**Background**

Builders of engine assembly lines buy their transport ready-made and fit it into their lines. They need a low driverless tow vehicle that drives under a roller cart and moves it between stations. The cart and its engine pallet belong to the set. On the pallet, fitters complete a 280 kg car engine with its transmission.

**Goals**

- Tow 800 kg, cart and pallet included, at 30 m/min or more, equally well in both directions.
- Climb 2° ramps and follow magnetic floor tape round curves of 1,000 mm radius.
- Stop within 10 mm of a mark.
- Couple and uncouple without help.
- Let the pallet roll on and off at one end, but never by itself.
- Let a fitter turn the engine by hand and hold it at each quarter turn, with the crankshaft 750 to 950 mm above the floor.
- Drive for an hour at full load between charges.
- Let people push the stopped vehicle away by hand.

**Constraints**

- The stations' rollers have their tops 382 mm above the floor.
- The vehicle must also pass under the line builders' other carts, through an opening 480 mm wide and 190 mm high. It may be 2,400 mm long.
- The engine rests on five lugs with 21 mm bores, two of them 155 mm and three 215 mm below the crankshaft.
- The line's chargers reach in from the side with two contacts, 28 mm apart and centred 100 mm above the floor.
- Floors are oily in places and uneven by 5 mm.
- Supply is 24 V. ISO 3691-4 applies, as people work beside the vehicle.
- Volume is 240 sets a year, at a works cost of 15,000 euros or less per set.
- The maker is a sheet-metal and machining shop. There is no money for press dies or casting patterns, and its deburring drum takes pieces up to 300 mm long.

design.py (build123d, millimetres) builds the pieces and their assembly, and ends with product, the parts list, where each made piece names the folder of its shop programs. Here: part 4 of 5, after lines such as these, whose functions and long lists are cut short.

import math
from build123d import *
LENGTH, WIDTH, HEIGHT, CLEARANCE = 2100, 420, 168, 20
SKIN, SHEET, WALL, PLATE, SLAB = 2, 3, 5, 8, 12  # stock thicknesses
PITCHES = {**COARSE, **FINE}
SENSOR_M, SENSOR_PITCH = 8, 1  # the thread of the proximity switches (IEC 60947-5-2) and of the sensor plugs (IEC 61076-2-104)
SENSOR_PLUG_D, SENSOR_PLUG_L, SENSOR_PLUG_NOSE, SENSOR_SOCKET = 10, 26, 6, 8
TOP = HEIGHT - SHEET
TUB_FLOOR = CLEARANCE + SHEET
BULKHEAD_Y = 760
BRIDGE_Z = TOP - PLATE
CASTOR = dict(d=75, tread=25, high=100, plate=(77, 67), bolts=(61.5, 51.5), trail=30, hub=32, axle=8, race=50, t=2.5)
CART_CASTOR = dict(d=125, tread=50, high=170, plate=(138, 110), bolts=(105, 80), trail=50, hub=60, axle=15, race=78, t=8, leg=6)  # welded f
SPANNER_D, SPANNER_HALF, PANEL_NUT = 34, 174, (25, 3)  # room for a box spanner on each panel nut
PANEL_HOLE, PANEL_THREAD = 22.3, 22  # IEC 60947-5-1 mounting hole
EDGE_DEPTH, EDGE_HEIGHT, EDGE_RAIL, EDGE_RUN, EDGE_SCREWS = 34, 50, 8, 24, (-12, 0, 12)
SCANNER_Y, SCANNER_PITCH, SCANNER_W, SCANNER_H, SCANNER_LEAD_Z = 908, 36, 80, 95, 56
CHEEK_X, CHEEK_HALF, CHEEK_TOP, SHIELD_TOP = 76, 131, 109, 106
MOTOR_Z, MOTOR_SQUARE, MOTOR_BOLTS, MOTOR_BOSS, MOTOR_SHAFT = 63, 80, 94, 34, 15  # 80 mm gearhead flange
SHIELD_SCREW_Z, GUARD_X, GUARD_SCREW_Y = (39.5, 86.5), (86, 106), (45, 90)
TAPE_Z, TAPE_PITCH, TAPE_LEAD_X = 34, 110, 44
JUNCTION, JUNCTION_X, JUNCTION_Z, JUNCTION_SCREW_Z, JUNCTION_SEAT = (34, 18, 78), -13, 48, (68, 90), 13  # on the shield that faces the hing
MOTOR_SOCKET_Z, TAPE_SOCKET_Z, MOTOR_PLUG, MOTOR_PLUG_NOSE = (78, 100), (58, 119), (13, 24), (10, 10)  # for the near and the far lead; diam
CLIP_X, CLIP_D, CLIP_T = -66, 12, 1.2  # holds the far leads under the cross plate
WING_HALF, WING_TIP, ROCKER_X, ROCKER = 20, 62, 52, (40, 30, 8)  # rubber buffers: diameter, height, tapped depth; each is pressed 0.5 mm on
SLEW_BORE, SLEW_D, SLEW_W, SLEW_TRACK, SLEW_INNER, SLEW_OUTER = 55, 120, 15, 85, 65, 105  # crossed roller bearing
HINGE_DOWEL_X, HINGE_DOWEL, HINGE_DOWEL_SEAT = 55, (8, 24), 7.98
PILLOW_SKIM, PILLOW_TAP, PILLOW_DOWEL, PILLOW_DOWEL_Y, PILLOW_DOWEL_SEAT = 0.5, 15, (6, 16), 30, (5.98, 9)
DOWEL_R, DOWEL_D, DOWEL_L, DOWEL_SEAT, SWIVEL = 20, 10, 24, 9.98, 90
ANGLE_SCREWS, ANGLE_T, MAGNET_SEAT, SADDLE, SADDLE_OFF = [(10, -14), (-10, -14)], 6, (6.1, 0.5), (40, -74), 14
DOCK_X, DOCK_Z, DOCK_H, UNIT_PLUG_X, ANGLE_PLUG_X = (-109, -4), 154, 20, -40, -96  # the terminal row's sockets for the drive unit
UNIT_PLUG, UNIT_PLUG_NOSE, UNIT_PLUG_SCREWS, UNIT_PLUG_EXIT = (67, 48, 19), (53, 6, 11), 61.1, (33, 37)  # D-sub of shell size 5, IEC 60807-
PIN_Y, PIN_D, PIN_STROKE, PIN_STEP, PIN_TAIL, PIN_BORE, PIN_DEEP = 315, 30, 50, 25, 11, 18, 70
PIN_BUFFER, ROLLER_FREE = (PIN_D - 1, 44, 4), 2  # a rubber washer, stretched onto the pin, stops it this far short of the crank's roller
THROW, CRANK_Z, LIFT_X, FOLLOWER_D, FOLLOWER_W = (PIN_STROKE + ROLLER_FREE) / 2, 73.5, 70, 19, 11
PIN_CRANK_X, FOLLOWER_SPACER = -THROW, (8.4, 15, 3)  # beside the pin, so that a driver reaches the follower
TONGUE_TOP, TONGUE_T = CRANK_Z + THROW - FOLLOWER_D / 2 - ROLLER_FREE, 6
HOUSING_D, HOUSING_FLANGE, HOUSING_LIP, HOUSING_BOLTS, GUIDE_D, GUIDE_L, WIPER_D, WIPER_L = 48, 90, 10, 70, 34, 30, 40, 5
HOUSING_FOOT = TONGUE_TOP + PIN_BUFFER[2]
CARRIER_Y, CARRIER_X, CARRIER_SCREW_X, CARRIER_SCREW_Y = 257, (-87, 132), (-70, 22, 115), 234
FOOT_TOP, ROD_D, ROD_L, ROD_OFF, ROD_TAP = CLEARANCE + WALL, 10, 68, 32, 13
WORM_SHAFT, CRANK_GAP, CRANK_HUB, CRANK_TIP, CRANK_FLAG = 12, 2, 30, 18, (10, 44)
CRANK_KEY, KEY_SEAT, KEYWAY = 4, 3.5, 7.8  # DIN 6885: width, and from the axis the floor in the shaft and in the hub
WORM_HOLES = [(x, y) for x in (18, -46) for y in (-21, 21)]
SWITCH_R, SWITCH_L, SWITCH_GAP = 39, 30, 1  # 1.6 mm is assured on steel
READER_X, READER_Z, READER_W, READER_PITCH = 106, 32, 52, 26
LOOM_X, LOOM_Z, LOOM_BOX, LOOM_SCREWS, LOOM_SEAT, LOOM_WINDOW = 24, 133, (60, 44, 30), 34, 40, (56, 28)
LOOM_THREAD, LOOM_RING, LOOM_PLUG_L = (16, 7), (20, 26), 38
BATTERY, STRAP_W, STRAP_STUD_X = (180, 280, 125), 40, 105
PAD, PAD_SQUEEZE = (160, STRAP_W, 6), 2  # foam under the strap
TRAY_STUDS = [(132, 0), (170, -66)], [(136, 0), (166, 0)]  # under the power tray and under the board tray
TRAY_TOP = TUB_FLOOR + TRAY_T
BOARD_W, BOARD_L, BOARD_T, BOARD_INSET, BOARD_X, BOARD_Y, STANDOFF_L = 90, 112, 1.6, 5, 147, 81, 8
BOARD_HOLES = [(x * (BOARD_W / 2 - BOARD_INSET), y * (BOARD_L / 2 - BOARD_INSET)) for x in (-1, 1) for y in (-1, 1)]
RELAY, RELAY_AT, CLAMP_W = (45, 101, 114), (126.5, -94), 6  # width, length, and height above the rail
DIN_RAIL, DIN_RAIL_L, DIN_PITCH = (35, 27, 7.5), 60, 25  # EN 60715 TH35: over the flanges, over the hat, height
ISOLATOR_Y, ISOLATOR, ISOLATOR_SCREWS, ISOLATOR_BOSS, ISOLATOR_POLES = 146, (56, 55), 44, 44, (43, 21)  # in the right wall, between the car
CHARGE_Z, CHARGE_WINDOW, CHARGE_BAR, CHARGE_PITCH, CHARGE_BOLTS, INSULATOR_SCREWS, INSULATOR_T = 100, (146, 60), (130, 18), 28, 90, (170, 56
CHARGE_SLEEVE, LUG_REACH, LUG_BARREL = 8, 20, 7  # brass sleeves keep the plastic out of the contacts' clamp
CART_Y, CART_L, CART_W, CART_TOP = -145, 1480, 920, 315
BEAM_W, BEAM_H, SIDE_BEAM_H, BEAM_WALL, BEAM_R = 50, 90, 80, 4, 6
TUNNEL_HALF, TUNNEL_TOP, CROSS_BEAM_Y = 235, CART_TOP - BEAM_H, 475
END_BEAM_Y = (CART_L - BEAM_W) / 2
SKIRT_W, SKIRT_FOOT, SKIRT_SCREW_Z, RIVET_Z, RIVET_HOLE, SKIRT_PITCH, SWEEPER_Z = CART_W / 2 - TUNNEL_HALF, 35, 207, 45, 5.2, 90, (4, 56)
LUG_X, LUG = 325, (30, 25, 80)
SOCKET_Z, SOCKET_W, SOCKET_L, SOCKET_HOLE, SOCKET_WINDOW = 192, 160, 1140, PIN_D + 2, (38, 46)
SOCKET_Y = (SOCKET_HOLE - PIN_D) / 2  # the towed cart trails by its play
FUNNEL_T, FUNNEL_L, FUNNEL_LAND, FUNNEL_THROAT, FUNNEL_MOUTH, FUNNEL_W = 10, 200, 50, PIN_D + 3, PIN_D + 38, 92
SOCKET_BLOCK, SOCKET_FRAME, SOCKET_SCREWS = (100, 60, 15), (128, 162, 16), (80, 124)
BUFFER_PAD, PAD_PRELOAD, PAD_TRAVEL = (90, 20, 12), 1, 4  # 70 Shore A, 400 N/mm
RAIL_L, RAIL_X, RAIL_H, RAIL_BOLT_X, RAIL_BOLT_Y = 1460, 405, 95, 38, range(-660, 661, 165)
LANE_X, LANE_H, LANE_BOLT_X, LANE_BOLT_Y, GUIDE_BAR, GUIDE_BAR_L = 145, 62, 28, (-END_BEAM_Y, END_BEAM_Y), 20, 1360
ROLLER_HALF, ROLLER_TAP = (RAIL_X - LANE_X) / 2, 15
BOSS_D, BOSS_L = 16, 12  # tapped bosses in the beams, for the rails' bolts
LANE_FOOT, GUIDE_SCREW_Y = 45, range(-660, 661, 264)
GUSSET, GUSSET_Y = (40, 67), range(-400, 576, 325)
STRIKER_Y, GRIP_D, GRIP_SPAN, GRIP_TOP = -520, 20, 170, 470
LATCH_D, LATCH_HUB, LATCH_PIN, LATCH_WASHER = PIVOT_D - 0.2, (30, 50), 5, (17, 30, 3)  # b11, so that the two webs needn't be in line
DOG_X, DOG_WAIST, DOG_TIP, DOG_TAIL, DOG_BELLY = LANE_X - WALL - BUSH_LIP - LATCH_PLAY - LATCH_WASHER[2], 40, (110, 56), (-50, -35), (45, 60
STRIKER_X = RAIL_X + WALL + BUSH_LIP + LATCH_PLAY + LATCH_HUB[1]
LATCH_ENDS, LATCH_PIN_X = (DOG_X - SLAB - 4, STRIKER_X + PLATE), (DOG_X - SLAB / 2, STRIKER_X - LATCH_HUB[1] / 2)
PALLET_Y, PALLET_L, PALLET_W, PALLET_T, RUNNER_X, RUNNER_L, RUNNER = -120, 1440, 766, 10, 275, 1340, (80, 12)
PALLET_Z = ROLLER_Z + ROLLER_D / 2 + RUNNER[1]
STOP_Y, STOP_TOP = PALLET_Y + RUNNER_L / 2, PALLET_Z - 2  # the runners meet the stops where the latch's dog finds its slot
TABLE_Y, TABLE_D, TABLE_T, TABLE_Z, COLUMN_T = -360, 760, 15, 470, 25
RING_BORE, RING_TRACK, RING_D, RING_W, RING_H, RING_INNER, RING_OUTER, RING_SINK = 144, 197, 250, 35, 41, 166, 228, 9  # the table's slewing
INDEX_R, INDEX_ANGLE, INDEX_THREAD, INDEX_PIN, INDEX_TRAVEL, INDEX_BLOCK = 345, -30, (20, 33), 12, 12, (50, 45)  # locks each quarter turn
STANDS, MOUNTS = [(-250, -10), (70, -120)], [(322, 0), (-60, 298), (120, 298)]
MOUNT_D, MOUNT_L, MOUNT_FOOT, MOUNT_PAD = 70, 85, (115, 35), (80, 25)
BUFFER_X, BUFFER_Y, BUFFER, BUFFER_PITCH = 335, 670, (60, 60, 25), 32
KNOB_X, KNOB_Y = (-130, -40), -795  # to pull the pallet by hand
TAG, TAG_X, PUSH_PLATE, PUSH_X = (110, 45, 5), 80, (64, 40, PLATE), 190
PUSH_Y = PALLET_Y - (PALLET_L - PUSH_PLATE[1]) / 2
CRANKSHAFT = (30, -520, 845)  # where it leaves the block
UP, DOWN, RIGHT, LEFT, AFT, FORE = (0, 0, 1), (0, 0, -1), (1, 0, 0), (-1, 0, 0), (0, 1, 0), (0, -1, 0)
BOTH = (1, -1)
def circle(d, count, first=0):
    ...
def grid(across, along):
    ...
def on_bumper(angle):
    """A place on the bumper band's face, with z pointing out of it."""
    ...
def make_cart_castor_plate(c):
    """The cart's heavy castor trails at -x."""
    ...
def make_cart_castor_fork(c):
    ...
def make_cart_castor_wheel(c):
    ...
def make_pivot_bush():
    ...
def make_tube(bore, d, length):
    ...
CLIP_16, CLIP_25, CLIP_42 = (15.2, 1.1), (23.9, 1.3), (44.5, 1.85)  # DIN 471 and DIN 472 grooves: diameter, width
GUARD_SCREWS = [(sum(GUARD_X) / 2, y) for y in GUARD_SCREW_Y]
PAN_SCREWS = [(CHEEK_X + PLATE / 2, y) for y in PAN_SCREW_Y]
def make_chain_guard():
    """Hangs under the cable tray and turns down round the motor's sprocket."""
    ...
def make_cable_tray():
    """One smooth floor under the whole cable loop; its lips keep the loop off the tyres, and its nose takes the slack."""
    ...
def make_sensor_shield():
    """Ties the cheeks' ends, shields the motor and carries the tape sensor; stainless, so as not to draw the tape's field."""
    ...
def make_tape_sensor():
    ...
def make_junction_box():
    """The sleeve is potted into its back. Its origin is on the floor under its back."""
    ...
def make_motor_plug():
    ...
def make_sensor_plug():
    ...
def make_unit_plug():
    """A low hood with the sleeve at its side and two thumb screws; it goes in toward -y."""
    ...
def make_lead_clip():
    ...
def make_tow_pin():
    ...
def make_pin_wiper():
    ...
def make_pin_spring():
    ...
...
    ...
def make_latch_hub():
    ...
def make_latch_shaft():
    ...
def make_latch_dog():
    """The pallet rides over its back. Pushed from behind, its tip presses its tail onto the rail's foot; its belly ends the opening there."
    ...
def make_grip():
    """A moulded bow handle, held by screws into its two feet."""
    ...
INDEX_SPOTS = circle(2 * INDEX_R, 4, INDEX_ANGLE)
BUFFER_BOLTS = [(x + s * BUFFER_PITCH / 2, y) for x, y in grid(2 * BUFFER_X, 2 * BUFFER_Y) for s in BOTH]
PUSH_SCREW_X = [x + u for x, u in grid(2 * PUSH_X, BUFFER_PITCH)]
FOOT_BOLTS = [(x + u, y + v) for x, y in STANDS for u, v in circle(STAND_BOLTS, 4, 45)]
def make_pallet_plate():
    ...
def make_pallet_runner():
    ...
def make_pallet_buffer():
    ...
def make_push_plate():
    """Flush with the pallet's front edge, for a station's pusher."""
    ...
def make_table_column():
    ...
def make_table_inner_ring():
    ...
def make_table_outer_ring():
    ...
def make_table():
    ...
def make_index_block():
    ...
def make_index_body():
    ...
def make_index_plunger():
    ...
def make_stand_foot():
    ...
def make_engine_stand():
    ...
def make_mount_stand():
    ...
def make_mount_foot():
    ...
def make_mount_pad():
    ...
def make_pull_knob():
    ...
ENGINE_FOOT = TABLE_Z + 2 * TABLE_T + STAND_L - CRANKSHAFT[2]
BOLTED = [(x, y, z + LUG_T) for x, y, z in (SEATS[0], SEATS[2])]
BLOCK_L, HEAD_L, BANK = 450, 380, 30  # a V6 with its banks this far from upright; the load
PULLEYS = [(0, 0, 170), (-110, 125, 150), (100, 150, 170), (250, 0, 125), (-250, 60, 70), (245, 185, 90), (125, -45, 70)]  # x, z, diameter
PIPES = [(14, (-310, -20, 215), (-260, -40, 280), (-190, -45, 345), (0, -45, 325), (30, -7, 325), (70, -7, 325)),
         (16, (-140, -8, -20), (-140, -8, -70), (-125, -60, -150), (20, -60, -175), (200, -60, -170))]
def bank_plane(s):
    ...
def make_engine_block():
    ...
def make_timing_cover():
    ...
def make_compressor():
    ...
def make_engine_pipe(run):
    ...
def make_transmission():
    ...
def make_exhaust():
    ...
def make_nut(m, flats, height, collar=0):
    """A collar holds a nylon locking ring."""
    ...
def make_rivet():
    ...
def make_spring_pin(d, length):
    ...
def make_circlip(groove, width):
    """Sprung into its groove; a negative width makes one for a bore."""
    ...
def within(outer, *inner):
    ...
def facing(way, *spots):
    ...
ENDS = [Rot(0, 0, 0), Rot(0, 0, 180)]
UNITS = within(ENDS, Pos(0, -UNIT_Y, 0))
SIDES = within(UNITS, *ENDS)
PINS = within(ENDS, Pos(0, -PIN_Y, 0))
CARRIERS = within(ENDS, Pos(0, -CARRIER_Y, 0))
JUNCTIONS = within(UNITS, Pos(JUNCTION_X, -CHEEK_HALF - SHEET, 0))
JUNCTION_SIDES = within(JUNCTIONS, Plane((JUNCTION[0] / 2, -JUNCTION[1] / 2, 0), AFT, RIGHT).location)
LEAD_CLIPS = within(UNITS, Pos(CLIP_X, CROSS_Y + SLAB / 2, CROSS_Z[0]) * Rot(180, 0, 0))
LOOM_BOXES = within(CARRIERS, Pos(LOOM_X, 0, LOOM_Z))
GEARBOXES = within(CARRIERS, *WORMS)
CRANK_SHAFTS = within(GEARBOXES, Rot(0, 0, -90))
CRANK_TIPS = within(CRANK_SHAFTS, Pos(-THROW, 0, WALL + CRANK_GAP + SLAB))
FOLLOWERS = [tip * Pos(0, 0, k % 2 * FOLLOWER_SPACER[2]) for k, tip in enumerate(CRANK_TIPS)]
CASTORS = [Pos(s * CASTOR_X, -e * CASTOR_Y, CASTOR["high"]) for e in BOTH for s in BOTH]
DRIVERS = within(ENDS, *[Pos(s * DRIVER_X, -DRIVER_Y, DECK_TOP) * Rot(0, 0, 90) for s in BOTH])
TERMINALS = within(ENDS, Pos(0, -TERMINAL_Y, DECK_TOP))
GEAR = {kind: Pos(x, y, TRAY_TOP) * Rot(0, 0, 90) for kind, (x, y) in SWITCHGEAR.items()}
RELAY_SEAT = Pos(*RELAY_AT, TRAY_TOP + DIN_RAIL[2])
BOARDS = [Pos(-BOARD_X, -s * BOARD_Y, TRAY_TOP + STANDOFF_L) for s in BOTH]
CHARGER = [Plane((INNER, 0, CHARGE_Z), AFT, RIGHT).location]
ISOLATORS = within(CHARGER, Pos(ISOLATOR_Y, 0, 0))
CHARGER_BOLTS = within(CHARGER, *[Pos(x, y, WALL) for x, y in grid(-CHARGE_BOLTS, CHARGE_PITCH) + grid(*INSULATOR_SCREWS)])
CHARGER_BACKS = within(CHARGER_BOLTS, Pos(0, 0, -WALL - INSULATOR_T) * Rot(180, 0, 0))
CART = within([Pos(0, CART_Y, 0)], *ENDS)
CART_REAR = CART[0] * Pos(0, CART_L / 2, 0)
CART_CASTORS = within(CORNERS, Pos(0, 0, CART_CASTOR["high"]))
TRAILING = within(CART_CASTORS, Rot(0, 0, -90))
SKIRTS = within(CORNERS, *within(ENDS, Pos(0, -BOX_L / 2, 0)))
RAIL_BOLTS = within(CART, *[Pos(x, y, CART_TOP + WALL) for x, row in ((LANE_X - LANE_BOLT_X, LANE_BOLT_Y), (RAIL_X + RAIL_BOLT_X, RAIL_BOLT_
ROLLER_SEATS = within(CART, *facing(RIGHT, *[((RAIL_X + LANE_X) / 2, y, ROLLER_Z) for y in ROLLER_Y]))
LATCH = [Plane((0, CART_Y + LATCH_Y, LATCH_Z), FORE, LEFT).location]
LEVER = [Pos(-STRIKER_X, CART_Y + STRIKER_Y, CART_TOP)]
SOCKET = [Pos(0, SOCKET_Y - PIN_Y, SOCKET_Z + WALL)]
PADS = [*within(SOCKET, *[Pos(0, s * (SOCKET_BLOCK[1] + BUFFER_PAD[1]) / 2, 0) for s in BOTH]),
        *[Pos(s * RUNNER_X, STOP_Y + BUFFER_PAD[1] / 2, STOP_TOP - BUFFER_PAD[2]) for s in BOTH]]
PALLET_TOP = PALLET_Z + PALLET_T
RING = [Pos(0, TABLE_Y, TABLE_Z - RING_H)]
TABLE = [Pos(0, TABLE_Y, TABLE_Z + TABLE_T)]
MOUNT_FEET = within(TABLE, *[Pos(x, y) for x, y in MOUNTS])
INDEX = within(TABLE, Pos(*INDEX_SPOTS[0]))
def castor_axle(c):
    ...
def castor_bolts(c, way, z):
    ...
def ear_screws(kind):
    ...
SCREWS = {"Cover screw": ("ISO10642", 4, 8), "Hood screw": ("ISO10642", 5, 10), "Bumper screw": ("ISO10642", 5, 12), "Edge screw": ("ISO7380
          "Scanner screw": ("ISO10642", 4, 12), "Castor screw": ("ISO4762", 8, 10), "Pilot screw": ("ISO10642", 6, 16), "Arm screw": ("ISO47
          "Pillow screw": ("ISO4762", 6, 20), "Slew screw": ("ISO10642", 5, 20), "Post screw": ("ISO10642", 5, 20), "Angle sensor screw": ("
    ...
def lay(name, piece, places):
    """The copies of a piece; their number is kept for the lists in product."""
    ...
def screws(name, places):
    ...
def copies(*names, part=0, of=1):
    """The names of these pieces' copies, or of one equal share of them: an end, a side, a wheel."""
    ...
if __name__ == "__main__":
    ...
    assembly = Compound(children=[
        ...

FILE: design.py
        *lay("Cable tray", make_cable_tray(), within(UNITS, Pos(0, 0, CHEEK_TOP))),  # Cable tray
        *screws("Tray screw", within(SIDES, *[Pos(x, y, CHEEK_TOP + SKIN) for x, y in PAN_SCREWS])),  # Tray screw
        *lay("Chain guard", make_chain_guard(), within(SIDES, Pos(0, 0, CHEEK_TOP))),  # Chain guard
        *screws("Guard screw", within(SIDES, *[Pos(x, y, CHEEK_TOP + SKIN) for x, y in GUARD_SCREWS])),  # Guard screw
        *lay("Sensor shield", make_sensor_shield(), within(SIDES, Pos(0, CHEEK_HALF, 0))),  # Sensor shield
        *screws("Shield screw", within(SIDES, *facing(AFT, *[(s * (CHEEK_X + PLATE / 2), CHEEK_HALF + SHEET, z) for s in BOTH for z in SHIELD_SCREW_Z]))),  # Shield screw
        *lay("Tape sensor", make_tape_sensor(), within(SIDES, Pos(0, CHEEK_HALF + SHEET, TAPE_Z))),  # Tape sensor
        *screws("Tape sensor screw", within(SIDES, *facing(FORE, *[(s * TAPE_PITCH / 2, CHEEK_HALF, TAPE_Z) for s in BOTH]))),  # Tape sensor screw
        *lay("Junction box", make_junction_box(), JUNCTIONS),  # Junction box
        *screws("Junction screw", within(JUNCTIONS, *facing(FORE, *[(0, -JUNCTION_SEAT, z) for z in JUNCTION_SCREW_Z]))),  # Junction screw
        *lay("Motor plug", make_motor_plug(), within(JUNCTION_SIDES, *[Pos(0, z) for z in MOTOR_SOCKET_Z])),  # Motor plug
        *lay("Tape plug", make_sensor_plug(), within(JUNCTION_SIDES, *[Pos(0, z) for z in TAPE_SOCKET_Z])),  # Tape plug
        *lay("Lead clip", make_lead_clip(), LEAD_CLIPS),  # Lead clip
        *screws("Clip screw", within(LEAD_CLIPS, Pos(SADDLE_OFF, 0, 2 * CLIP_T))),  # Clip screw
        *lay("Unit plug", make_unit_plug(), within(ENDS, Pos(UNIT_PLUG_X, -BULKHEAD_Y, DOCK_Z))),  # Unit plug
        *lay("Angle plug", make_sensor_plug(), within(ENDS, *facing(AFT, (ANGLE_PLUG_X, -BULKHEAD_Y, DOCK_Z)))),  # Angle plug
        *lay("Pin housing", make_pin_housing(), within(PINS, Pos(0, 0, BRIDGE_Z))),  # Pin housing
        *screws("Housing screw", within(PINS, *[Pos(x, y, TOP) for x, y in circle(HOUSING_BOLTS, 4, 45)])),  # Housing screw
        *lay("Pin bush", make_tube(PIN_D, GUIDE_D, GUIDE_L), within(PINS, Pos(0, 0, HOUSING_FOOT + 3), Pos(0, 0, HEIGHT - WIPER_L - GUIDE_L - 1))),  # Pin bush
        *lay("Pin wiper", make_pin_wiper(), within(PINS, Pos(0, 0, HEIGHT - WIPER_L))),  # Pin wiper
        *lay("Tow pin", make_tow_pin(), within(PINS, Pos(0, 0, TONGUE_TOP))),  # Tow pin
        *lay("Tongue", make_tongue(), within(PINS, Pos(0, 0, TONGUE_TOP))),  # Tongue
        *lay("Pin buffer", make_tube(*PIN_BUFFER), within(PINS, Pos(0, 0, TONGUE_TOP))),  # Pin buffer
        *lay("Pin circlip", make_circlip(CLIP_25, 3), within(PINS, Pos(0, 0, TONGUE_TOP - TONGUE_T - CLIP_25[1] + 0.1))),  # Pin circlip
        *lay("Pin spring", make_pin_spring(), within(PINS, Pos(0, 0, FOOT_TOP))),  # Pin spring
        *lay("Guide rod", make_guide_rod(), within(PINS, Pos(0, 0, FOOT_TOP), Pos(0, -ROD_OFF, FOOT_TOP))),  # Guide rod
        *screws("Rod screw", within(PINS, *facing(DOWN, (0, 0, CLEARANCE), (0, -ROD_OFF, CLEARANCE)))),  # Rod screw
        *lay("Carrier", make_carrier(), CARRIERS),  # Carrier
        *screws("Carrier screw", within(ENDS, *[Pos(x, -CARRIER_SCREW_Y, TOP) for x in CARRIER_SCREW_X])),  # Carrier screw
        *lay("Worm gearbox", make_worm_gearbox(), GEARBOXES),  # Worm gearbox
        *lay("Worm motor", make_worm_motor(), GEARBOXES),  # Worm motor
        *screws("Gearbox screw", within(GEARBOXES, *[Pos(x, y, WALL) for x, y in WORM_HOLES])),  # Gearbox screw
        *lay("Worm shaft", make_worm_shaft(), CRANK_SHAFTS),  # Worm shaft
        *lay("Crank", make_crank(), within(CRANK_SHAFTS, Pos(0, 0, WALL + CRANK_GAP))),  # Crank
        *lay("Crank key", make_block((CRANK_KEY, CRANK_KEY, SLAB)), within(CRANK_SHAFTS, Pos(KEY_SEAT + CRANK_KEY / 2, 0, WALL + CRANK_GAP))),  # Crank key
        *screws("Crank set screw", within(CRANK_SHAFTS, *facing(RIGHT, (KEY_SEAT + CRANK_KEY + 6, 0, WALL + CRANK_GAP + SLAB / 2)))),  # Crank set screw
        *lay("Follower spacer", make_tube(*FOLLOWER_SPACER), CRANK_TIPS[1::2]),  # Follower spacer
        *lay("Follower stud", make_follower_stud(), FOLLOWERS),  # Follower stud
        *lay("Follower roller", make_tube(10.1, FOLLOWER_D, FOLLOWER_W), within(FOLLOWERS, Pos(0, 0, 1))),  # Follower roller

        *lay("Proximity switch", make_proximity_switch(), within(CARRIERS, *facing(AFT, *SWITCHES))),  # Proximity switch
        *lay("Switch nut", make_nut(SENSOR_M, 13, 4), within(CARRIERS, *[Plane((x, 0, z), RIGHT, AFT).location for x, _, z in SWITCHES])),  # Switch nut
        *lay("Loom box", make_loom_box(), LOOM_BOXES),  # Loom box
        *screws("Loom box screw", within(LOOM_BOXES, *facing(AFT, *[(s * LOOM_SCREWS / 2, LOOM_SEAT, 0) for s in BOTH]))),  # Loom box screw
        *lay("Module plug", make_sensor_plug(), within(LOOM_BOXES, *[facing(way, mouth)[0] for mouth, way in LOOM_MOUTHS])),  # Module plug
        *lay("Loom plug", make_loom_plug(), within(LOOM_BOXES, *facing(AFT, (0, LOOM_BOX[1], 0)))),  # Loom plug
        *lay("Tag reader", make_tag_reader(), within(CARRIERS, Pos(READER_X, 0, READER_Z))),  # Tag reader
        *screws("Reader screw", within(CARRIERS, *facing(FORE, *[(READER_X + s * READER_PITCH / 2, -WALL, READER_Z) for s in BOTH]))),  # Reader screw
        *lay("Motor driver", make_case("driver"), DRIVERS),  # Motor driver
        *lay("Terminal row", make_terminal_row(), TERMINALS),  # Terminal row
        *screws("Deck screw", within(DRIVERS, *ear_screws("driver")) + within(TERMINALS, *ear_screws("terminals"))),  # Deck screw
        *lay("Battery", make_battery(), [Pos(0, 0, TUB_FLOOR)]),  # Battery
        *lay("Battery strap", make_battery_strap(), [Pos(0, 0, TUB_FLOOR)]),  # Battery strap
        *lay("Strap pad", make_block(PAD), [Pos(0, 0, TUB_FLOOR + BATTERY[2] - PAD_SQUEEZE)]),  # Strap pad
        *lay("Strap nut", make_nut(5, 8, 4.7, 1.5), within(ENDS, Pos(STRAP_STUD_X, 0, TUB_FLOOR + SHEET))),  # Strap nut
        *lay("Power tray", make_power_tray(), [Pos(0, 0, TUB_FLOOR)]),  # Power tray
        *lay("Board tray", make_board_tray(), [ENDS[1] * Pos(0, 0, TUB_FLOOR)]),  # Board tray
        *lay("Tray nut", make_nut(5, 8, 4.7, 1.5), [end * Pos(x, y, TRAY_TOP) for end, studs in zip(ENDS, TRAY_STUDS) for x, y in studs]),  # Tray nut
        *lay("Main fuse", make_case("fuse"), [GEAR["fuse"]]),  # Main fuse
        *lay("Isolator", make_isolator(), ISOLATORS),  # Isolator
        *screws("Isolator screw", within(ISOLATORS, *[Pos(x, y, WALL) for x, y in grid(ISOLATOR_SCREWS, ISOLATOR_SCREWS)])),  # Isolator screw
        *lay("Distribution block", make_case("block"), [GEAR["block"]]),  # Distribution block
        *lay("Drive contactor", make_case("contactor"), [GEAR["contactor"]]),  # Drive contactor
        *lay("Branch fuses", make_case("branch"), [GEAR["branch"]]),  # Branch fuses
        *lay("Logic converter", make_case("converter"), [GEAR["converter"]]),  # Logic converter
        *lay("Relay rail", make_din_rail(), [RELAY_SEAT]),  # Relay rail
        *screws("Relay rail screw", [RELAY_SEAT * Pos(s * DIN_PITCH / 2, 0, 1 - DIN_RAIL[2]) for s in BOTH]),  # Relay rail screw
        *lay("Safety relay", make_safety_relay(), [RELAY_SEAT]),  # Safety relay
        *lay("End clamp", make_end_clamp(), [RELAY_SEAT * Pos(s * (RELAY[0] + CLAMP_W) / 2, 0, 0) for s in BOTH]),  # End clamp
        *screws("Switchgear screw", [place * screw for kind, place in GEAR.items() for screw in ear_screws(kind)]),  # Switchgear screw
        *lay("Controller board", make_controller_board(), BOARDS[:1]),  # Controller board
        *lay("Actuator board", make_actuator_board(), BOARDS[1:]),  # Actuator board
        *lay("Standoff", make_standoff(), within(BOARDS, *[Pos(x, y, -STANDOFF_L) for x, y in BOARD_HOLES])),  # Standoff
        *screws("Board screw", within(BOARDS, *[Pos(x, y, BOARD_T) for x, y in BOARD_HOLES])),  # Board screw
        *lay("Insulator", make_insulator(), CHARGER),  # Insulator
        *lay("Charging bar", make_charging_bar(), within(CHARGER, *[Pos(0, s * CHARGE_PITCH / 2, 0) for s in BOTH])),  # Charging bar
        *screws("Charging screw", CHARGER_BOLTS),  # Charging screw
        *lay("Charging sleeve", make_tube(5.3, CHARGE_SLEEVE, INSULATOR_T), within(CHARGER_BACKS[:4], Pos(0, 0, -INSULATOR_T))),  # Charging sleeve
        *lay("Cable lug", make_cable_lug(), CHARGER_BACKS[:2]),  # Cable lug
        *lay("Charging washer", make_tube(5.3, 10, 1), CHARGER_BACKS[2:]),  # Charging washer
        *lay("Charging nut", make_nut(5, 8, 4.7), within(CHARGER_BACKS, Pos(0, 0, 1))),  # Charging nut
        *lay("End beam", make_end_beam(), within(CART, Pos(0, -END_BEAM_Y, CART_TOP))),  # End beam
        *lay("Side beam", make_side_beam(), within(CART, Pos((CART_W - BEAM_W) / 2, 0, CART_TOP) * Rot(0, 0, 90))),  # Side beam
        *lay("Cross beam", make_cross_beam(), within(CART, Pos(0, -CROSS_BEAM_Y, CART_TOP))),  # Cross beam
        *lay("Beam cap", make_beam_cap(), within(within(CART, Pos(0, -END_BEAM_Y, CART_TOP)), *within(ENDS, Pos(END_BEAM_L / 2, 0, 0)))),  # Beam cap
        *lay("Docking lug", make_docking_lug(), within(CART[:1], *[Pos(s * LUG_X, -(CART_L + LUG[1]) / 2, CART_TOP - (BEAM_H + LUG[2]) / 2) for s in BOTH])),  # Docking lug
        *lay("Right guard", make_corner_guard(1), [CART_REAR]),  # Right guard
        *lay("Left guard", make_corner_guard(-1), [CART_REAR]),  # Left guard
        *lay("Guard lid", make_guard_lid(), [CART_REAR * Pos(0, 0, CORNER_TOP), CART_REAR * Pos(0, 0, CORNER_TOP + WALL) * Rot(0, 180, 0)]),  # Guard lid
        *lay("Castor box", make_castor_box(), CART_CASTORS),  # Castor box
        *lay("Socket channel", make_socket_channel(), [Pos(0, CART_Y, SOCKET_Z)]),  # Socket channel
        *lay("Pin guide", make_pin_guide(), within([Pos(0, SOCKET_Y + s * PIN_Y, SOCKET_Z - FUNNEL_T) for s in BOTH], *ENDS)),  # Pin guide
        *lay("Socket frame", make_socket_frame(), SOCKET),  # Socket frame
        *lay("Socket block", make_socket_block(), SOCKET),  # Socket block
        *lay("Buffer pad", make_buffer_pad(), PADS),  # Buffer pad
        *lay("Socket lid", make_socket_lid(), within(SOCKET, Pos(0, 0, SOCKET_FRAME[2]))),  # Socket lid
        *screws("Socket screw", within(SOCKET, *[Pos(x, y, SOCKET_FRAME[2] + SHEET) for x, y in grid(*SOCKET_SCREWS)])),  # Socket screw
        *lay("Pallet stop", make_pallet_stop(), [Pos(s * RUNNER_X, STOP_Y + BUFFER_PAD[1] + SLAB / 2, CART_TOP) for s in BOTH]),  # Pallet stop
        *lay("Striker", make_striker(), LEVER),  # Striker
        *lay("Grip", make_grip(), within(LEVER, Pos(-PLATE, 0, 65))),  # Grip
        *screws("Grip screw", within(LEVER, *facing(RIGHT, *[(0, s * GRIP_SPAN / 2, 65) for s in BOTH]))),  # Grip screw
        *lay("Latch hub", make_latch_hub(), within(LATCH, Pos(0, 0, STRIKER_X - LATCH_HUB[1]))),  # Latch hub
        *lay("Latch shaft", make_latch_shaft(), LATCH),  # Latch shaft
        *lay("Latch bush", make_pivot_bush(), within(LATCH, Pos(0, 0, RAIL_X + WALL), *facing(DOWN, (0, 0, LANE_X - WALL)))),  # Latch bush
        *lay("Latch washer", make_tube(*LATCH_WASHER), within(LATCH, Pos(0, 0, DOG_X))),  # Latch washer
        *lay("Latch dog", make_latch_dog(), within(LATCH, Pos(0, 0, DOG_X) * Rot(0, 180, 0))),  # Latch dog
        *lay("Latch pin", make_spring_pin(LATCH_PIN, LATCH_HUB[0]), within(LATCH, *facing(AFT, *[(0, 0, x) for x in LATCH_PIN_X]))),  # Latch pin
        *lay("Cart castor plate", make_cart_castor_plate(CART_CASTOR), TRAILING),  # Cart castor plate
        *lay("Cart castor fork", make_cart_castor_fork(CART_CASTOR), TRAILING),  # Cart castor fork
        *lay("Cart castor wheel", make_cart_castor_wheel(CART_CASTOR), TRAILING),  # Cart castor wheel
        *screws("Cart castor bolt", within(CART_CASTORS, *castor_bolts(CART_CASTOR, DOWN, -CART_CASTOR["t"]))),  # Cart castor bolt
        *lay("Cart castor nut", make_nut(10, 16, 8.4, 3), within(CART_CASTORS, *castor_bolts(CART_CASTOR, UP, PLATE))),  # Cart castor nut
        *lay("Skirt", make_skirt(), SKIRTS),  # Skirt
        *lay("Sweeper", make_sweeper(), within(SKIRTS, Pos(0, -SKIN - SHEET, 0))),  # Sweeper
        *lay("Sweeper strip", make_sweeper_strip(), within(SKIRTS, Pos(0, -SKIN - SHEET, 0))),  # Sweeper strip
        *lay("Sweeper rivet", make_rivet(), within(SKIRTS, *facing(FORE, *skirt_row(-2 * SKIN - SHEET, RIVET_Z)))),  # Sweeper rivet
        *screws("Skirt bolt", within(SKIRTS, *facing(FORE, *skirt_row(-SKIN, SKIRT_SCREW_Z)))),  # Skirt bolt
        *lay("Outer rail", make_outer_rail(), [CART[0] * Pos(RAIL_X, 0, CART_TOP)]),  # Outer rail
        *lay("Latch rail", make_latch_rail(), [CART[1] * Pos(RAIL_X, 0, CART_TOP)]),  # Latch rail
        *lay("Rail gusset", make_rail_gusset(), [side * Pos(RAIL_X + WALL, s * y, CART_TOP + WALL) for s, side in zip(BOTH, CART) for y in GUSSET_Y]),  # Rail gusset
        *lay("Guide bar", make_guide_bar(), within(CART, Pos(RAIL_X - GUIDE_BAR / 2, 0, CART_TOP + RAIL_H - GUIDE_BAR))),  # Guide bar
        *screws("Guide bar screw", within(CART, *facing(RIGHT, *[(RAIL_X + WALL, y, CART_TOP + RAIL_H - GUIDE_BAR / 2) for y in GUIDE_SCREW_Y]))),  # Guide bar screw
        *lay("Inner rail", make_inner_rail(), within(CART, Pos(LANE_X, 0, CART_TOP) * ENDS[1])),  # Inner rail
        *lay("Rail boss", make_rail_boss(), within(RAIL_BOLTS, Pos(0, 0, -WALL - BOSS_L))),  # Rail boss
        *screws("Rail bolt", RAIL_BOLTS),  # Rail bolt
        *lay("Conveyor roller", make_roller(), ROLLER_SEATS),  # Conveyor roller
        *lay("Roller axle", make_roller_axle(), ROLLER_SEATS),  # Roller axle
        *screws("Roller screw", within(ROLLER_SEATS, *[facing((0, 0, s), (0, 0, s * (ROLLER_HALF + WALL)))[0] for s in BOTH])),  # Roller screw
        *lay("Pallet plate", make_pallet_plate(), [Pos(0, PALLET_Y, PALLET_Z)]),  # Pallet plate
        *lay("Pallet runner", make_pallet_runner(), [Pos(s * RUNNER_X, PALLET_Y, PALLET_Z - RUNNER[1]) for s in BOTH]),  # Pallet runner
        *lay("Pallet buffer", make_pallet_buffer(), [Pos(x, PALLET_Y + y, PALLET_TOP) for x, y in grid(2 * BUFFER_X, 2 * BUFFER_Y)]),  # Pallet buffer
        *screws("Buffer bolt", [Pos(x, PALLET_Y + y, PALLET_TOP + BUFFER[2]) for x, y in BUFFER_BOLTS]),  # Buffer bolt
        *lay("Pull knob", make_pull_knob(), [Pos(x, KNOB_Y, PALLET_TOP) for x in KNOB_X]),  # Pull knob
        *lay("Pallet tag", make_block(TAG), [Pos(TAG_X, KNOB_Y, PALLET_TOP)]),  # Pallet tag
        *lay("Push plate", make_push_plate(), [Pos(s * PUSH_X, PUSH_Y, PALLET_TOP) for s in BOTH]),  # Push plate
        *screws("Push plate screw", [Pos(x, PUSH_Y, PALLET_TOP + PUSH_PLATE[2]) for x in PUSH_SCREW_X]),  # Push plate screw
        *lay("Table column", make_table_column(), [Pos(0, TABLE_Y, PALLET_TOP)]),  # Table column
        *lay("Table inner ring", make_table_inner_ring(), RING),  # Table inner ring
        *lay("Table outer ring", make_table_outer_ring(), RING),  # Table outer ring
        *screws("Column screw", within(RING, *[Pos(x, y, RING_W - RING_SINK) for x, y in circle(RING_INNER, 8)])),  # Column screw
        *lay("Table", make_table(), [Pos(0, TABLE_Y, TABLE_Z)]),  # Table
        *screws("Table screw", within(TABLE, *[Pos(x, y) for x, y in circle(RING_OUTER, 8)])),  # Table screw
        *lay("Index block", make_index_block(), [Pos(x, TABLE_Y + y, PALLET_TOP) for x, y in INDEX_SPOTS]),  # Index block
        *lay("Index body", make_index_body(), INDEX),  # Index body
        *lay("Index plunger", make_index_plunger(), INDEX),  # Index plunger
        *lay("Stand foot", make_stand_foot(), [Pos(x, TABLE_Y + y, TABLE_Z + TABLE_T) for x, y in STANDS]),  # Stand foot
        *screws("Foot screw", within(TABLE, *[Pos(x, y, TABLE_T) for x, y in FOOT_BOLTS])),  # Foot screw
        *lay("Engine stand", make_engine_stand(), [Pos(x, TABLE_Y + y, TABLE_Z + 2 * TABLE_T) for x, y in STANDS]),  # Engine stand
        *lay("Mount foot", make_mount_foot(), MOUNT_FEET),  # Mount foot
        *lay("Mount stand", make_mount_stand(), within(MOUNT_FEET, Pos(0, 0, MOUNT_FOOT[1]))),  # Mount stand
        *lay("Mount pad", make_mount_pad(), within(MOUNT_FEET, Pos(0, 0, MOUNT_FOOT[1] + MOUNT_L))),  # Mount pad
        *screws("Engine screw", [Pos(*CRANKSHAFT) * Pos(*at) for at in BOLTED]),  # Engine screw
        *lay("Engine block", make_engine_block(), [Pos(*CRANKSHAFT)]),  # Engine block
        *lay("Timing cover", make_timing_cover(), [Pos(*CRANKSHAFT) * bank_plane(s).location for s in BOTH]),  # Timing cover
        *lay("Pulley boss", make_tube(16, 46, 14), within([Pos(*CRANKSHAFT)], *facing(FORE, *[(x, -35, z) for x, z, _ in PULLEYS]))),  # Pulley boss
        *lay("Compressor", make_compressor(), within([Pos(*CRANKSHAFT)], *facing(FORE, (270, TABLE_Y - CRANKSHAFT[1] - 32, ENGINE_FOOT + 20)))),  # Compressor
        *lay("Water pipe", make_engine_pipe(PIPES[0]), [Pos(*CRANKSHAFT)]),  # Water pipe
        *lay("Oil pipe", make_engine_pipe(PIPES[1]), [Pos(*CRANKSHAFT)]),  # Oil pipe
        *lay("Transmission", make_transmission(), [Pos(*CRANKSHAFT) * Pos(0, BLOCK_L, 0) * Rot(-90, 0, 0)]),  # Transmission
        *lay("Exhaust", make_exhaust(), [Pos(*CRANKSHAFT)]),  # Exhaust
    ])

    STEEL, SOFT_STEEL, SHAFT_STEEL, TURNING_STEEL = "mild steel S235", "steel DC01", "steel C45", "free-cutting steel 11SMnPb30"
    WHITE, CREAM, BLACK, DARK, ZINC = "#f2f3f5 paint", "#e2dccb paint", "black paint", "#34343c paint", "zinc steel"
    FRAME = ["Side wall", "Charging wall", "Tub", "Tub bulkhead", "End bulkhead", "Bridge", "Castor deck"]
    CART_FRAME = ["End beam", "Side beam", "Cross beam", "Beam cap", "Rail boss", "Docking lug", "Castor box", "Socket channel", "Socket frame", "Pallet stop",
                  "Right guard", "Left guard", "Guard lid"]
    PALLET = ["Pallet plate", "Pallet runner", "Index block", "Pallet buffer", "Table column"]
    TURNTABLE = ["Table", "Mount foot", "Mount stand", "Stand foot", "Engine stand"]
    ENGINE = ["Engine block", "Timing cover", "Pulley boss", "Compressor", "Water pipe", "Oil pipe", "Transmission", "Exhaust"]

    def made(material, finish, *names, **more):
        return {name: {"folder": name.lower().replace(" ", "_"), "material": material, "finish": finish, **more} for name in names}

    def bought(sold_as, material, finish, grams, *threads, **more):
        return {"bought": sold_as, "material": material, "finish": finish, "grams": grams, **({"threads": list(threads)} if threads else {}), **more}

    def thread(d, start, way, length, male=False, pitch=None):
        return {"male": male, "d": d, "pitch": pitch or PITCHES[d], "from": list(start), "to": list(Vector(start) + Vector(way) * length)}

    def sensor_thread(start, way, length, male=False):
        return thread(SENSOR_M, start, way, length, male, SENSOR_PITCH)

    def device(sold_as, finish, grams):
        return bought(sold_as, "PC", finish, grams, thread(PANEL_THREAD, (0, 0, 0), DOWN, 13, male=True))

    GEARMOTOR = "brushless gear motor 24 V 150 W, 80 mm gearbox 18:1, 7.7 N m, Hall sensors, power-off brake 0.5 N m 6 W with spring-return hand release"
    WORM = "worm gear motor 24 V 30 W 15 rpm, 10 N m, 82 x 58, shaft 12 mm"
    SLEW = "sealed crossed roller bearing 55 x 120 x 15, both rings tapped M5"
    WHEEL_BEARING = "sealed deep groove ball bearing 6004-2RS, 20 x 42 x 12"
    SMALL_CASTOR = "plate swivel castor, 75 mm polyurethane wheel, 100 mm high, 75 kg"
    BIG_CASTOR = "heavy swivel castor 125 x 50, plate 138 x 110, 500 kg"
    EDGE = "safety contact edge 34 x 50 on its aluminium rail, curved, 2 channels, 24 V"
    FOLLOWER, V6 = "cam follower 19 x 11, short M8 stud", "V6 car engine with transmission and exhaust"
    ROLLER, INDEXER = "gravity conveyor roller 60 x 250, sealed 2RS ball bearings, axle 15 tapped M8", "index plunger M20x1.5, pin 12, travel 12, sprung, with rest position"
    TABLE_RING = "four-point ball slewing ring 144 x 250 x 41, outer ring tapped M8"
    pieces = {
        **made(STEEL, WHITE, *FRAME, "Battery cover", "Pin cover", "Drive cover", "Bumper band", "Bumper deck"),
        **made(SOFT_STEEL, WHITE, "Nose panel", "Brow", "Soffit", "Front hood top", "Rear hood top"),
        **made(SOFT_STEEL, BLACK, "Scanner tray", "Chain guard"),
        **made(STEEL, BLACK, "Battery strap", "Arm", "Traction weight"),
        **made("wear steel 450 HB", BLACK, "Lift shoe"),
        **made("wear steel 450 HB", "blackened steel", "Socket block"),
        **made("wear steel 450 HB", CREAM, "Pin guide"),
        **made(STEEL, ZINC, "Pillow block", "Bearing shim", "Cheek", "Cross plate", "Carrier", "Crank"),
        **made("structural steel S355", ZINC, "Tongue", "Rocker wing", "Latch dog"),
        **made(SOFT_STEEL, ZINC, "Bumper shim"),
        **made(SHAFT_STEEL, "blackened steel", "Arm shaft", "Swivel post", "Rocking shaft", "Axle", "Wheel hub", "Pin housing", "Latch shaft"),
        **made(TURNING_STEEL, ZINC, "Spring pilot", "Axle spacer", "Axle cap", "Guide rod"),
        **made(SHAFT_STEEL, "chrome", "Tow pin"),
        **made("spring steel", "blackened steel", "Suspension spring", "Pin spring"),
        **made("stainless steel 304", "stainless steel", "Sensor shield", "Cable tray"),
        **made("rubber NR", "black rubber", "Sweeper"),
        **made("rubber NBR", "black rubber", "Tyre", "Buffer pad"),
        **made("aluminium 5052-H32", "aluminium", "Power tray", "Board tray"),
        **made("FR4", "green plastic", "Controller board", "Actuator board"),
        **made("acetal (POM)", "black plastic", "Insulator"),
        **made("acetal (POM)", "#d9d6cc plastic", "Mount pad"),
        **made("copper", "copper", "Charging bar"),
        **made(STEEL, CREAM, *CART_FRAME, "Socket lid", "Skirt", "Sweeper strip", "Outer rail", "Latch rail", "Rail gusset", "Inner rail", "Guide bar", "Striker", "Latch hub"),
        **made(STEEL, DARK, *PALLET, "Push plate", *TURNTABLE),
        **{name: {"bought": f"{standard} M{m}x{length}"} for name, (standard, m, length) in SCREWS.items()},
        **{name: bought("thin panel nut M22x1, hexagon 25, brass", "brass", "nickel", 4.2, thread(PANEL_THREAD, (0, 0, 0), DOWN, PANEL_NUT[1])) for name in ("Brow nut", "Puck nut")},
        **{name: bought("flanged sintered bush 16 x 22 x 16, flange 28 x 3", "sintered bronze", "bronze", 24) for name in ("Hinge bush", "Rocking bush", "Latch bush")},
        **{name: {"bought": "CLINCH M5"} for name in ("Hood nut", "Bumper nut")},
        **{name: {"bought": "ISO7040 M5"} for name in ("Tray nut", "Strap nut")},
        "Tub stud": {"bought": "STUD M5x16"},
        "Charging nut": {"bought": "ISO4032 M5"},
        "Charging washer": {"bought": "ISO7089 M5"},
        "Latch washer": {"bought": "ISO7089 M16"},
        "Cart castor nut": {"bought": "ISO7040 M10"},
        "Sweeper rivet": {"bought": "RIVET 5x7"},
        "Swivel dowel": {"bought": f"ISO2338 {DOWEL_D}x{DOWEL_L}"},
        "Hinge dowel": {"bought": "ISO2338 {}x{}".format(*HINGE_DOWEL)},
        "Pillow dowel": {"bought": "ISO2338 {}x{}".format(*PILLOW_DOWEL)},
        "Switch nut": {"bought": f"ISO4035 M{SENSOR_M}x{SENSOR_PITCH}"},
        "Angle magnet": {"bought": "MAGNET 6x3"},
        "Wheel bearing inner ring": bought(WHEEL_BEARING, "bearing steel", "ground steel", 24),
        "Wheel bearing outer ring": bought(WHEEL_BEARING, "bearing steel", "ground steel", 45),
        "Saddle nut": bought("hardened self-clinching nut M5 for stainless sheet", "hardened stainless steel", "stainless steel", 0.7, thread(5, (0, 0, 2), DOWN, 2.9)),
        "Grommet": bought("rubber grommet for a 24 mm hole, 24 x 18, 8 mm panel", "rubber", "black rubber", 4, flexible=True),
        "Castor plate": bought(SMALL_CASTOR, ZINC, ZINC, 153),
        "Castor fork": bought(SMALL_CASTOR, ZINC, ZINC, 194),
        "Castor wheel": bought(SMALL_CASTOR, "PA6", "#a8322a plastic", 87),
        "Cart castor plate": bought(BIG_CASTOR, "steel", ZINC, 972),
        "Cart castor fork": bought(BIG_CASTOR, "steel", ZINC, 1200),
        "Cart castor wheel": bought(BIG_CASTOR, "cast iron with polyurethane tread", "#1f3c96 plastic", 2031),
        "Run lamp": device("LED signal lamp 22 mm, lens 72 x 33, green, 24 V 2 W", "#35f070 plastic", 35),
        "Turn lamp": device("LED signal lamp 22 mm, clear lens 48 x 26, amber, 24 V 1 W", "#d6d0dc plastic", 25),
        "Start button": device("panel push button 22 mm, momentary, start and reset contacts, lit blue 24 V, 5 A", "#38b6f5 plastic", 34),
        "Sounder": device("flush panel sounder 22 mm, 24 V 0.5 W, 85 dB", "black plastic", 18),
        "Radio": device("Wi-Fi client in a flush 22 mm puck, RS-485, 24 V 2 W", "black plastic", 30),
        "Key switch": device("flush key switch 22 mm, off, run and free, 2 channels, 24 V 2 A", "black plastic", 40),
        "Stop button": device("one-piece emergency stop button 22 mm, low 27 mm head, 2 NC 24 V 3 A", "#6e2b30 plastic", 36),
        "Display": bought("touch display 3.2 inch with bonded front glass, RS-485, 24 V 2 W", "glass", "black plastic", 90),
        "Edge rail": bought(EDGE, "aluminium", "aluminium", 150, *[thread(5, on_bumper(a).position, Plane(on_bumper(a)).z_dir, EDGE_RAIL) for a in EDGE_SCREWS]),
        "Contact edge": bought(EDGE, "rubber EPDM", "#45464c rubber", 260),
        "Scanner": bought("safety laser scanner, PL d, 3 m, 2 OSSD, 16 field sets by 4 input pairs, 24 V 6 W", "aluminium", "#1c2630 plastic", 700, *[thread(4, (s * SCANNER_PITCH / 2, 0, 0), UP, 9) for s in BOTH]),
        "Slew outer ring": bought(SLEW, "bearing steel", "ground steel", 650, *[thread(5, (x, y, 0), UP, SLEW_W) for x, y in circle(SLEW_OUTER, 8)]),
        "Slew inner ring": bought(SLEW, "bearing steel", "ground steel", 369, *[thread(5, (x, y, 0), UP, SLEW_W) for x, y in circle(SLEW_INNER, 8, 22.5)]),
        "Angle sensor": bought("Hall angle sensor, 12 bit, CAN, 24 V 0.4 W", "PBT-GF30", "black plastic", 12),
        "Cable saddle": bought("one-hole cable saddle 12 mm, nylon", "PA6", "black plastic", 1),
        "Lead clip": bought("nylon P-clip 12 mm, 10 wide, M4, black", "PA6", "black plastic", 0.95, flexible=True),
        "Rocker buffer": bought("rubber-metal buffer 40 x 30, tapped M8, 55 Shore A, 200 N/mm, 790 N", "rubber NR", "black rubber", 80, thread(8, (0, 0, 0), DOWN, ROCKER[2]), flexible=True),
        "Rocking circlip": bought("circlip for a 16 mm shaft, DIN 471", "spring steel", "blackened steel", 0.8, flexible=True),
        "Pin circlip": bought("circlip for a 25 mm shaft, DIN 471", "spring steel", "blackened steel", 2, flexible=True),
        "Hub circlip": bought("circlip for a 42 mm bore, DIN 472", "spring steel", "blackened steel", 5.4, flexible=True),
        "Wheel sprocket": bought("plate sprocket 06B-1, 25 teeth, finished bore 44, 4 holes on 56", SHAFT_STEEL, "steel", 115),
        "Motor sprocket": bought("sprocket 06B-1, 15 teeth, bore 15, keyway 5", SHAFT_STEEL, "steel", 168, thread(5, (17, 0, 12.5), LEFT, 7.2)),
        "Chain": bought("roller chain 06B-1, simplex, 38 pitches", "steel", "grey steel", 148),
        "Gearhead": bought(GEARMOTOR, "aluminium", "aluminium", 950, *[thread(6, (x, y, 0), DOWN, 15) for x, y in circle(MOTOR_BOLTS, 4, 45)]),
        "Drive motor": bought(GEARMOTOR, "aluminium", BLACK, 1400),
        "Motor brake": bought(GEARMOTOR, "steel", BLACK, 480),
        "Motor shaft": bought(GEARMOTOR, "steel", "steel", 100),
        "Motor key": bought("round-ended shaft key 5 x 5 x 20, DIN 6885", SHAFT_STEEL, "steel", 3.7),
        "Tape sensor": bought("magnetic guide sensor, 16 Hall elements, CAN, 24 V 1.5 W", "aluminium", BLACK, 140, *[thread(4, (s * TAPE_PITCH / 2, 0, 0), AFT, 9) for s in BOTH]),
        "Junction box": bought("potted junction box with its sleeve, 2 motor sockets and 2 M8 sockets, 24 V 2 x 20 A", "PA6", "grey plastic", 65,
                               *[sensor_thread((JUNCTION[0] / 2, -JUNCTION[1] / 2, z), LEFT, SENSOR_SOCKET) for z in TAPE_SOCKET_Z]),
        "Motor plug": bought("sealed push-in motor plug 13 mm, keyed, moulded on its lead, 3 x 20 A and 7 x 2 A", "TPE", "black plastic", 8),
        "Unit plug": bought("mixed D-sub plug 24W7 in a side-entry hood with thumb screws, 7 x 30 A and 17 x 5 A", "PA6", "grey plastic", 70,
                            *[thread(3, (s * UNIT_PLUG_SCREWS / 2, 0, 0), FORE, 5, male=True) for s in BOTH]),
        **{name: bought("keyed sensor plug M8x1 with coupling ring, moulded on its lead, 4 poles, 30 V 4 A", "PA6", "black plastic", 4, sensor_thread((0, 0, 0), DOWN, SENSOR_PLUG_NOSE, male=True))
           for name in ("Tape plug", "Angle plug", "Module plug")},
        "Loom box": bought("potted junction box with 8 M8 sockets and an M16 loom socket, 24 V 4 A", "PA6", "grey plastic", 105,
                           thread(LOOM_THREAD[0], (0, LOOM_BOX[1], 0), FORE, LOOM_THREAD[1] + 2), *[sensor_thread(mouth, -Vector(way), SENSOR_SOCKET) for mouth, way in LOOM_MOUTHS]),
        "Loom plug": bought("keyed circular plug M16x0.75 with coupling ring, 14 poles, 24 V 3 A", "PA6", "black plastic", 28, thread(LOOM_THREAD[0], (0, 0, 0), DOWN, LOOM_THREAD[1], male=True)),
        "Pin bush": bought("wrapped composite bush 30 x 34 x 30", "mild steel strip with sintered bronze and PTFE lining", "bronze", 45),
        "Pin wiper": bought("metal-cased rod wiper seal 30 x 40 x 5", "rubber NBR", "black rubber", 8),
        "Pin buffer": bought("rubber washer 29 x 44 x 4, NBR, 70 Shore A", "rubber NBR", "black rubber", 4),
        "Worm gearbox": bought(WORM, "zinc alloy", "zinc alloy", 560, *[thread(5, (x, y, 0), DOWN, 13) for x, y in WORM_HOLES]),
        "Worm motor": bought(WORM, "steel", BLACK, 380),
        "Worm shaft": bought(WORM, "steel", "steel", 48),
        "Crank key": bought("square-ended shaft key 4 x 4 x 12, DIN 6885 B", SHAFT_STEEL, "steel", 1.5),
        "Follower stud": bought(FOLLOWER, "bearing steel", "blackened steel", 13, thread(8, (0, 0, 0), DOWN, 11, male=True)),
        "Follower roller": bought(FOLLOWER, "bearing steel", "ground steel", 17),
        "Proximity switch": bought("inductive proximity switch M8x1 x 30, flush, 2 mm, PNP, 24 V 0.2 W", "brass", "nickel", 9, sensor_thread((0, 0, 0), UP, SWITCH_L, male=True)),
        "Tag reader": bought("RFID floor tag reader 125 kHz, CAN, 24 V 1.5 W", "PBT-GF30", "black plastic", 110, *[thread(4, (s * READER_PITCH / 2, 0, 0), AFT, 9) for s in BOTH]),
        "Motor driver": bought("brushless motor driver 24 V 10 A, 20 A peak, CAN, two-channel safe torque off, safe speed limit and direction, soft start", "aluminium", BLACK, 220),

        "Terminal row": bought("terminal strip with keyed plugs, a D-sub 24W7 socket and an M8 socket, 24 V, 2 x 50 A, 10 x 20 A and 48 x 5 A", "PA6", "#3f8f4f plastic", 260,
                               sensor_thread((ANGLE_PLUG_X, *DOCK), FORE, SENSOR_SOCKET), *[thread(3, (UNIT_PLUG_X + s * UNIT_PLUG_SCREWS / 2, *DOCK), FORE, 7) for s in BOTH]),
        "Standoff": bought("hexagon standoff M3 x 8, male-female, brass", "brass", "brass", 1.6, thread(3, (0, 0, 0), DOWN, 5, male=True), thread(3, (0, 0, STANDOFF_L), DOWN, 6)),
        "Battery": bought("lithium iron phosphate battery pack 24 V 40 Ah, steel case, with protection board and thermistor", "steel", "#27477f paint", 12000),
        "Main fuse": bought("fuse 60 A 32 V in its holder", "PA6", "black plastic", 70),
        "Isolator": bought("two-pole battery isolator switch, sealed flush knob, 100 A 48 V", "PA6", "red plastic", 220,
                           *[thread(4, (x, y, 0), DOWN, 13) for x, y in grid(ISOLATOR_SCREWS, ISOLATOR_SCREWS)]),
        "Distribution block": bought("fused distribution block 24 V 100 A, with a 50 A ideal diode for the charger", "PA6", "blue plastic", 130),
        "Drive contactor": bought("DC contactor 100 A with mirror contact, coil 24 V 4 W", "PA6", "black plastic", 220),
        "Branch fuses": bought("three-way fuse box 32 V, 2 x 40 A and 10 A", "PA6", "black plastic", 60),
        "Charging sleeve": bought("round brass spacer 8 x 5.3 x 8", "brass", "brass", 1.9),
        "Cable lug": bought("tubular cable lug 10 mm2, M5", "copper", "tin", 3),
        "Strap pad": bought("self-adhesive foam strip 40 x 6, EPDM", "foam", "black rubber", 6),
        "Logic converter": bought("isolated DC converter 18-36 V to 24 V 100 W, fused", "aluminium", "aluminium", 200),
        "Safety relay": bought("configurable safety relay for DIN rail, 45 mm wide, PL e, 20 safe inputs, 4 safe outputs of 2 A, 24 V 3 W", "PA6", "yellow plastic", 235),
        "Relay rail": bought("slotted top-hat rail EN 60715 TH35-7.5, cut to 60", "steel", ZINC, 21),
        "End clamp": bought("end clamp for a 35 mm top-hat rail, clip-on", "PA6", "grey plastic", 7),
        "Follower spacer": bought("hardened spacer ring 8.4 x 15 x 3", "steel", "blackened steel", 2.9),
        "Grip": bought("bow handle, 170 centres, M8", "PA6", "#128a5c plastic", 150, *[thread(8, (0, s * GRIP_SPAN / 2, 0), LEFT, 15) for s in BOTH]),
        "Conveyor roller": bought(ROLLER, "steel", "#6d6a70 steel", 1150),
        "Roller axle": bought(ROLLER, "steel", "steel", 350, *[thread(8, (0, 0, s * ROLLER_HALF), (0, 0, -s), ROLLER_TAP) for s in BOTH]),
        "Table inner ring": bought(TABLE_RING, SHAFT_STEEL, "blackened steel", 3800),
        "Table outer ring": bought(TABLE_RING, SHAFT_STEEL, "blackened steel", 4800, *[thread(8, (x, y, RING_H), DOWN, 20) for x, y in circle(RING_OUTER, 8)]),
        "Index body": bought(INDEXER, "steel", "blackened steel", 72, thread(INDEX_THREAD[0], (0, 0, 0), DOWN, INDEX_THREAD[1], male=True)),
        "Index plunger": bought(INDEXER, "steel", "black plastic", 66),
        "Latch pin": bought("slotted spring pin 5 x 30, ISO 8752", "spring steel", "blackened steel", 2.9),
        "Pull knob": bought("mushroom knob 56 with a stud M10 x 10", "PA6", "#128a5c plastic", 85, thread(10, (0, 0, 0), DOWN, PALLET_T, male=True)),
        "Pallet tag": bought("self-adhesive RFID tag for metal, 110 x 45 x 5", "ABS", "#b89a72 plastic", 28),
        "Engine block": bought(V6, "cast iron", "#24262e paint", 195000, prop=True),
        **{name: bought(V6, "aluminium", "aluminium", grams, prop=True) for name, grams in zip(ENGINE[1:], (600, 60, 5500, 200, 200, 68000))},
        "Exhaust": bought(V6, "steel", "#4e3d42 paint", 9000, prop=True),
    }
    for name in ("Skirt bolt", "Rail bolt", "Sweeper rivet", "Roller screw", "Buffer bolt", "Foot screw"):
        pieces[name]["finish"] = "blackened steel"
    for name in ("Cover screw", "Lid screw", "Hood screw", "Bumper screw", "Charging screw", "Isolator screw", "Guide bar screw", "Push plate screw"):
        pieces[name]["finish"] = ZINC

    bodies, joins, joints, stops, couples, followers, springs, bends, drives, wheels = {"frame": []}, [], [], [], [], [], [], [], [], []

    def join(how, these, those):
        joins.extend([a, b, how] for a in these for b in those)

    def both(joint_name, value):
        return {f"front {joint_name}": value, f"rear {joint_name}": value}

    # The springs press each arm down until its tyres meet the floor or its shoe meets the lift's roller.
    LEVEL = both("suspension", 0)

    def joint(name, on, members, at, axis, kind="hinge", **more):
        """Adds a joint and, under the same name, the body that it moves."""
        bodies[name] = members
        joints.append({"name": name, "type": kind, "on": on, "moves": name, "at": list(at), "axis": list(axis), "after": {arm: 0 for arm in LEVEL if arm != name}, **more})

    def spot(place, x=0, y=0, z=0):
        return (place * Pos(x, y, z)).position

    def way(place, v):
        return spot(place, *v) - place.position

    def put(names, source=None, travel=40, **more):
        return {"put": names, **({"from": list(source), "travel": travel} if source is not None else {}), **more}

    def aside(name, steps, source=None, travel=40, **more):
        return [{"group": name, "steps": steps}, put(["@" + name], source, travel, **more)]

    def castors(kind, on, places, c):
        for k, place in enumerate(places):
            name = f"{kind.lower()} {k + 1}"
            joint(name, on, [f"{kind} fork-{k + 1}"], place.position, UP)
            joint(name + " wheel", name, [f"{kind} wheel-{k + 1}"], (place * castor_axle(c)).position, RIGHT)
            wheels.append([name + " wheel", f"{kind} wheel-{k + 1}"])
        return [put(copies(f"{kind} plate", f"{kind} fork", f"{kind} wheel", part=k, of=4), DOWN, 120) for k in range(4)]

    def past_forks(name, length, sideways=15):
        return [put(copies(name)[k::2], path=[[0, 0, -length], [sideways * s, 0, 0], [0, 0, -130]]) for k, s in enumerate(BOTH)]

    # The frame is MAG welded in a jig that locates the plates by their holes.
    order = [put(["Side wall-1"]), *aside("tub", [put(["Tub-1"]), put(copies("Tub stud"), DOWN)], RIGHT, 450),
             *[put(copies(name), RIGHT, 450) for name in FRAME[3:]], put(["Charging wall-1"], RIGHT, 60)]
    join("press", ["Tub-1"], copies("Tub stud"))
    join("weld", copies(*FRAME[:2]), copies(*FRAME[2:]))
    join("weld", copies("Tub"), copies("Tub bulkhead"))
    order += [put(copies("Traction weight"), DOWN, 130), *[put(copies("Weight screw", part=k, of=2), way(end, FORE)) for k, end in enumerate(ENDS)]]
    order += castors("Castor", "frame", CASTORS, CASTOR) + past_forks("Castor screw", 14)
    order += [put(copies("Motor driver", "Terminal row"), UP, 70), put(copies("Deck screw"), UP, 70)]
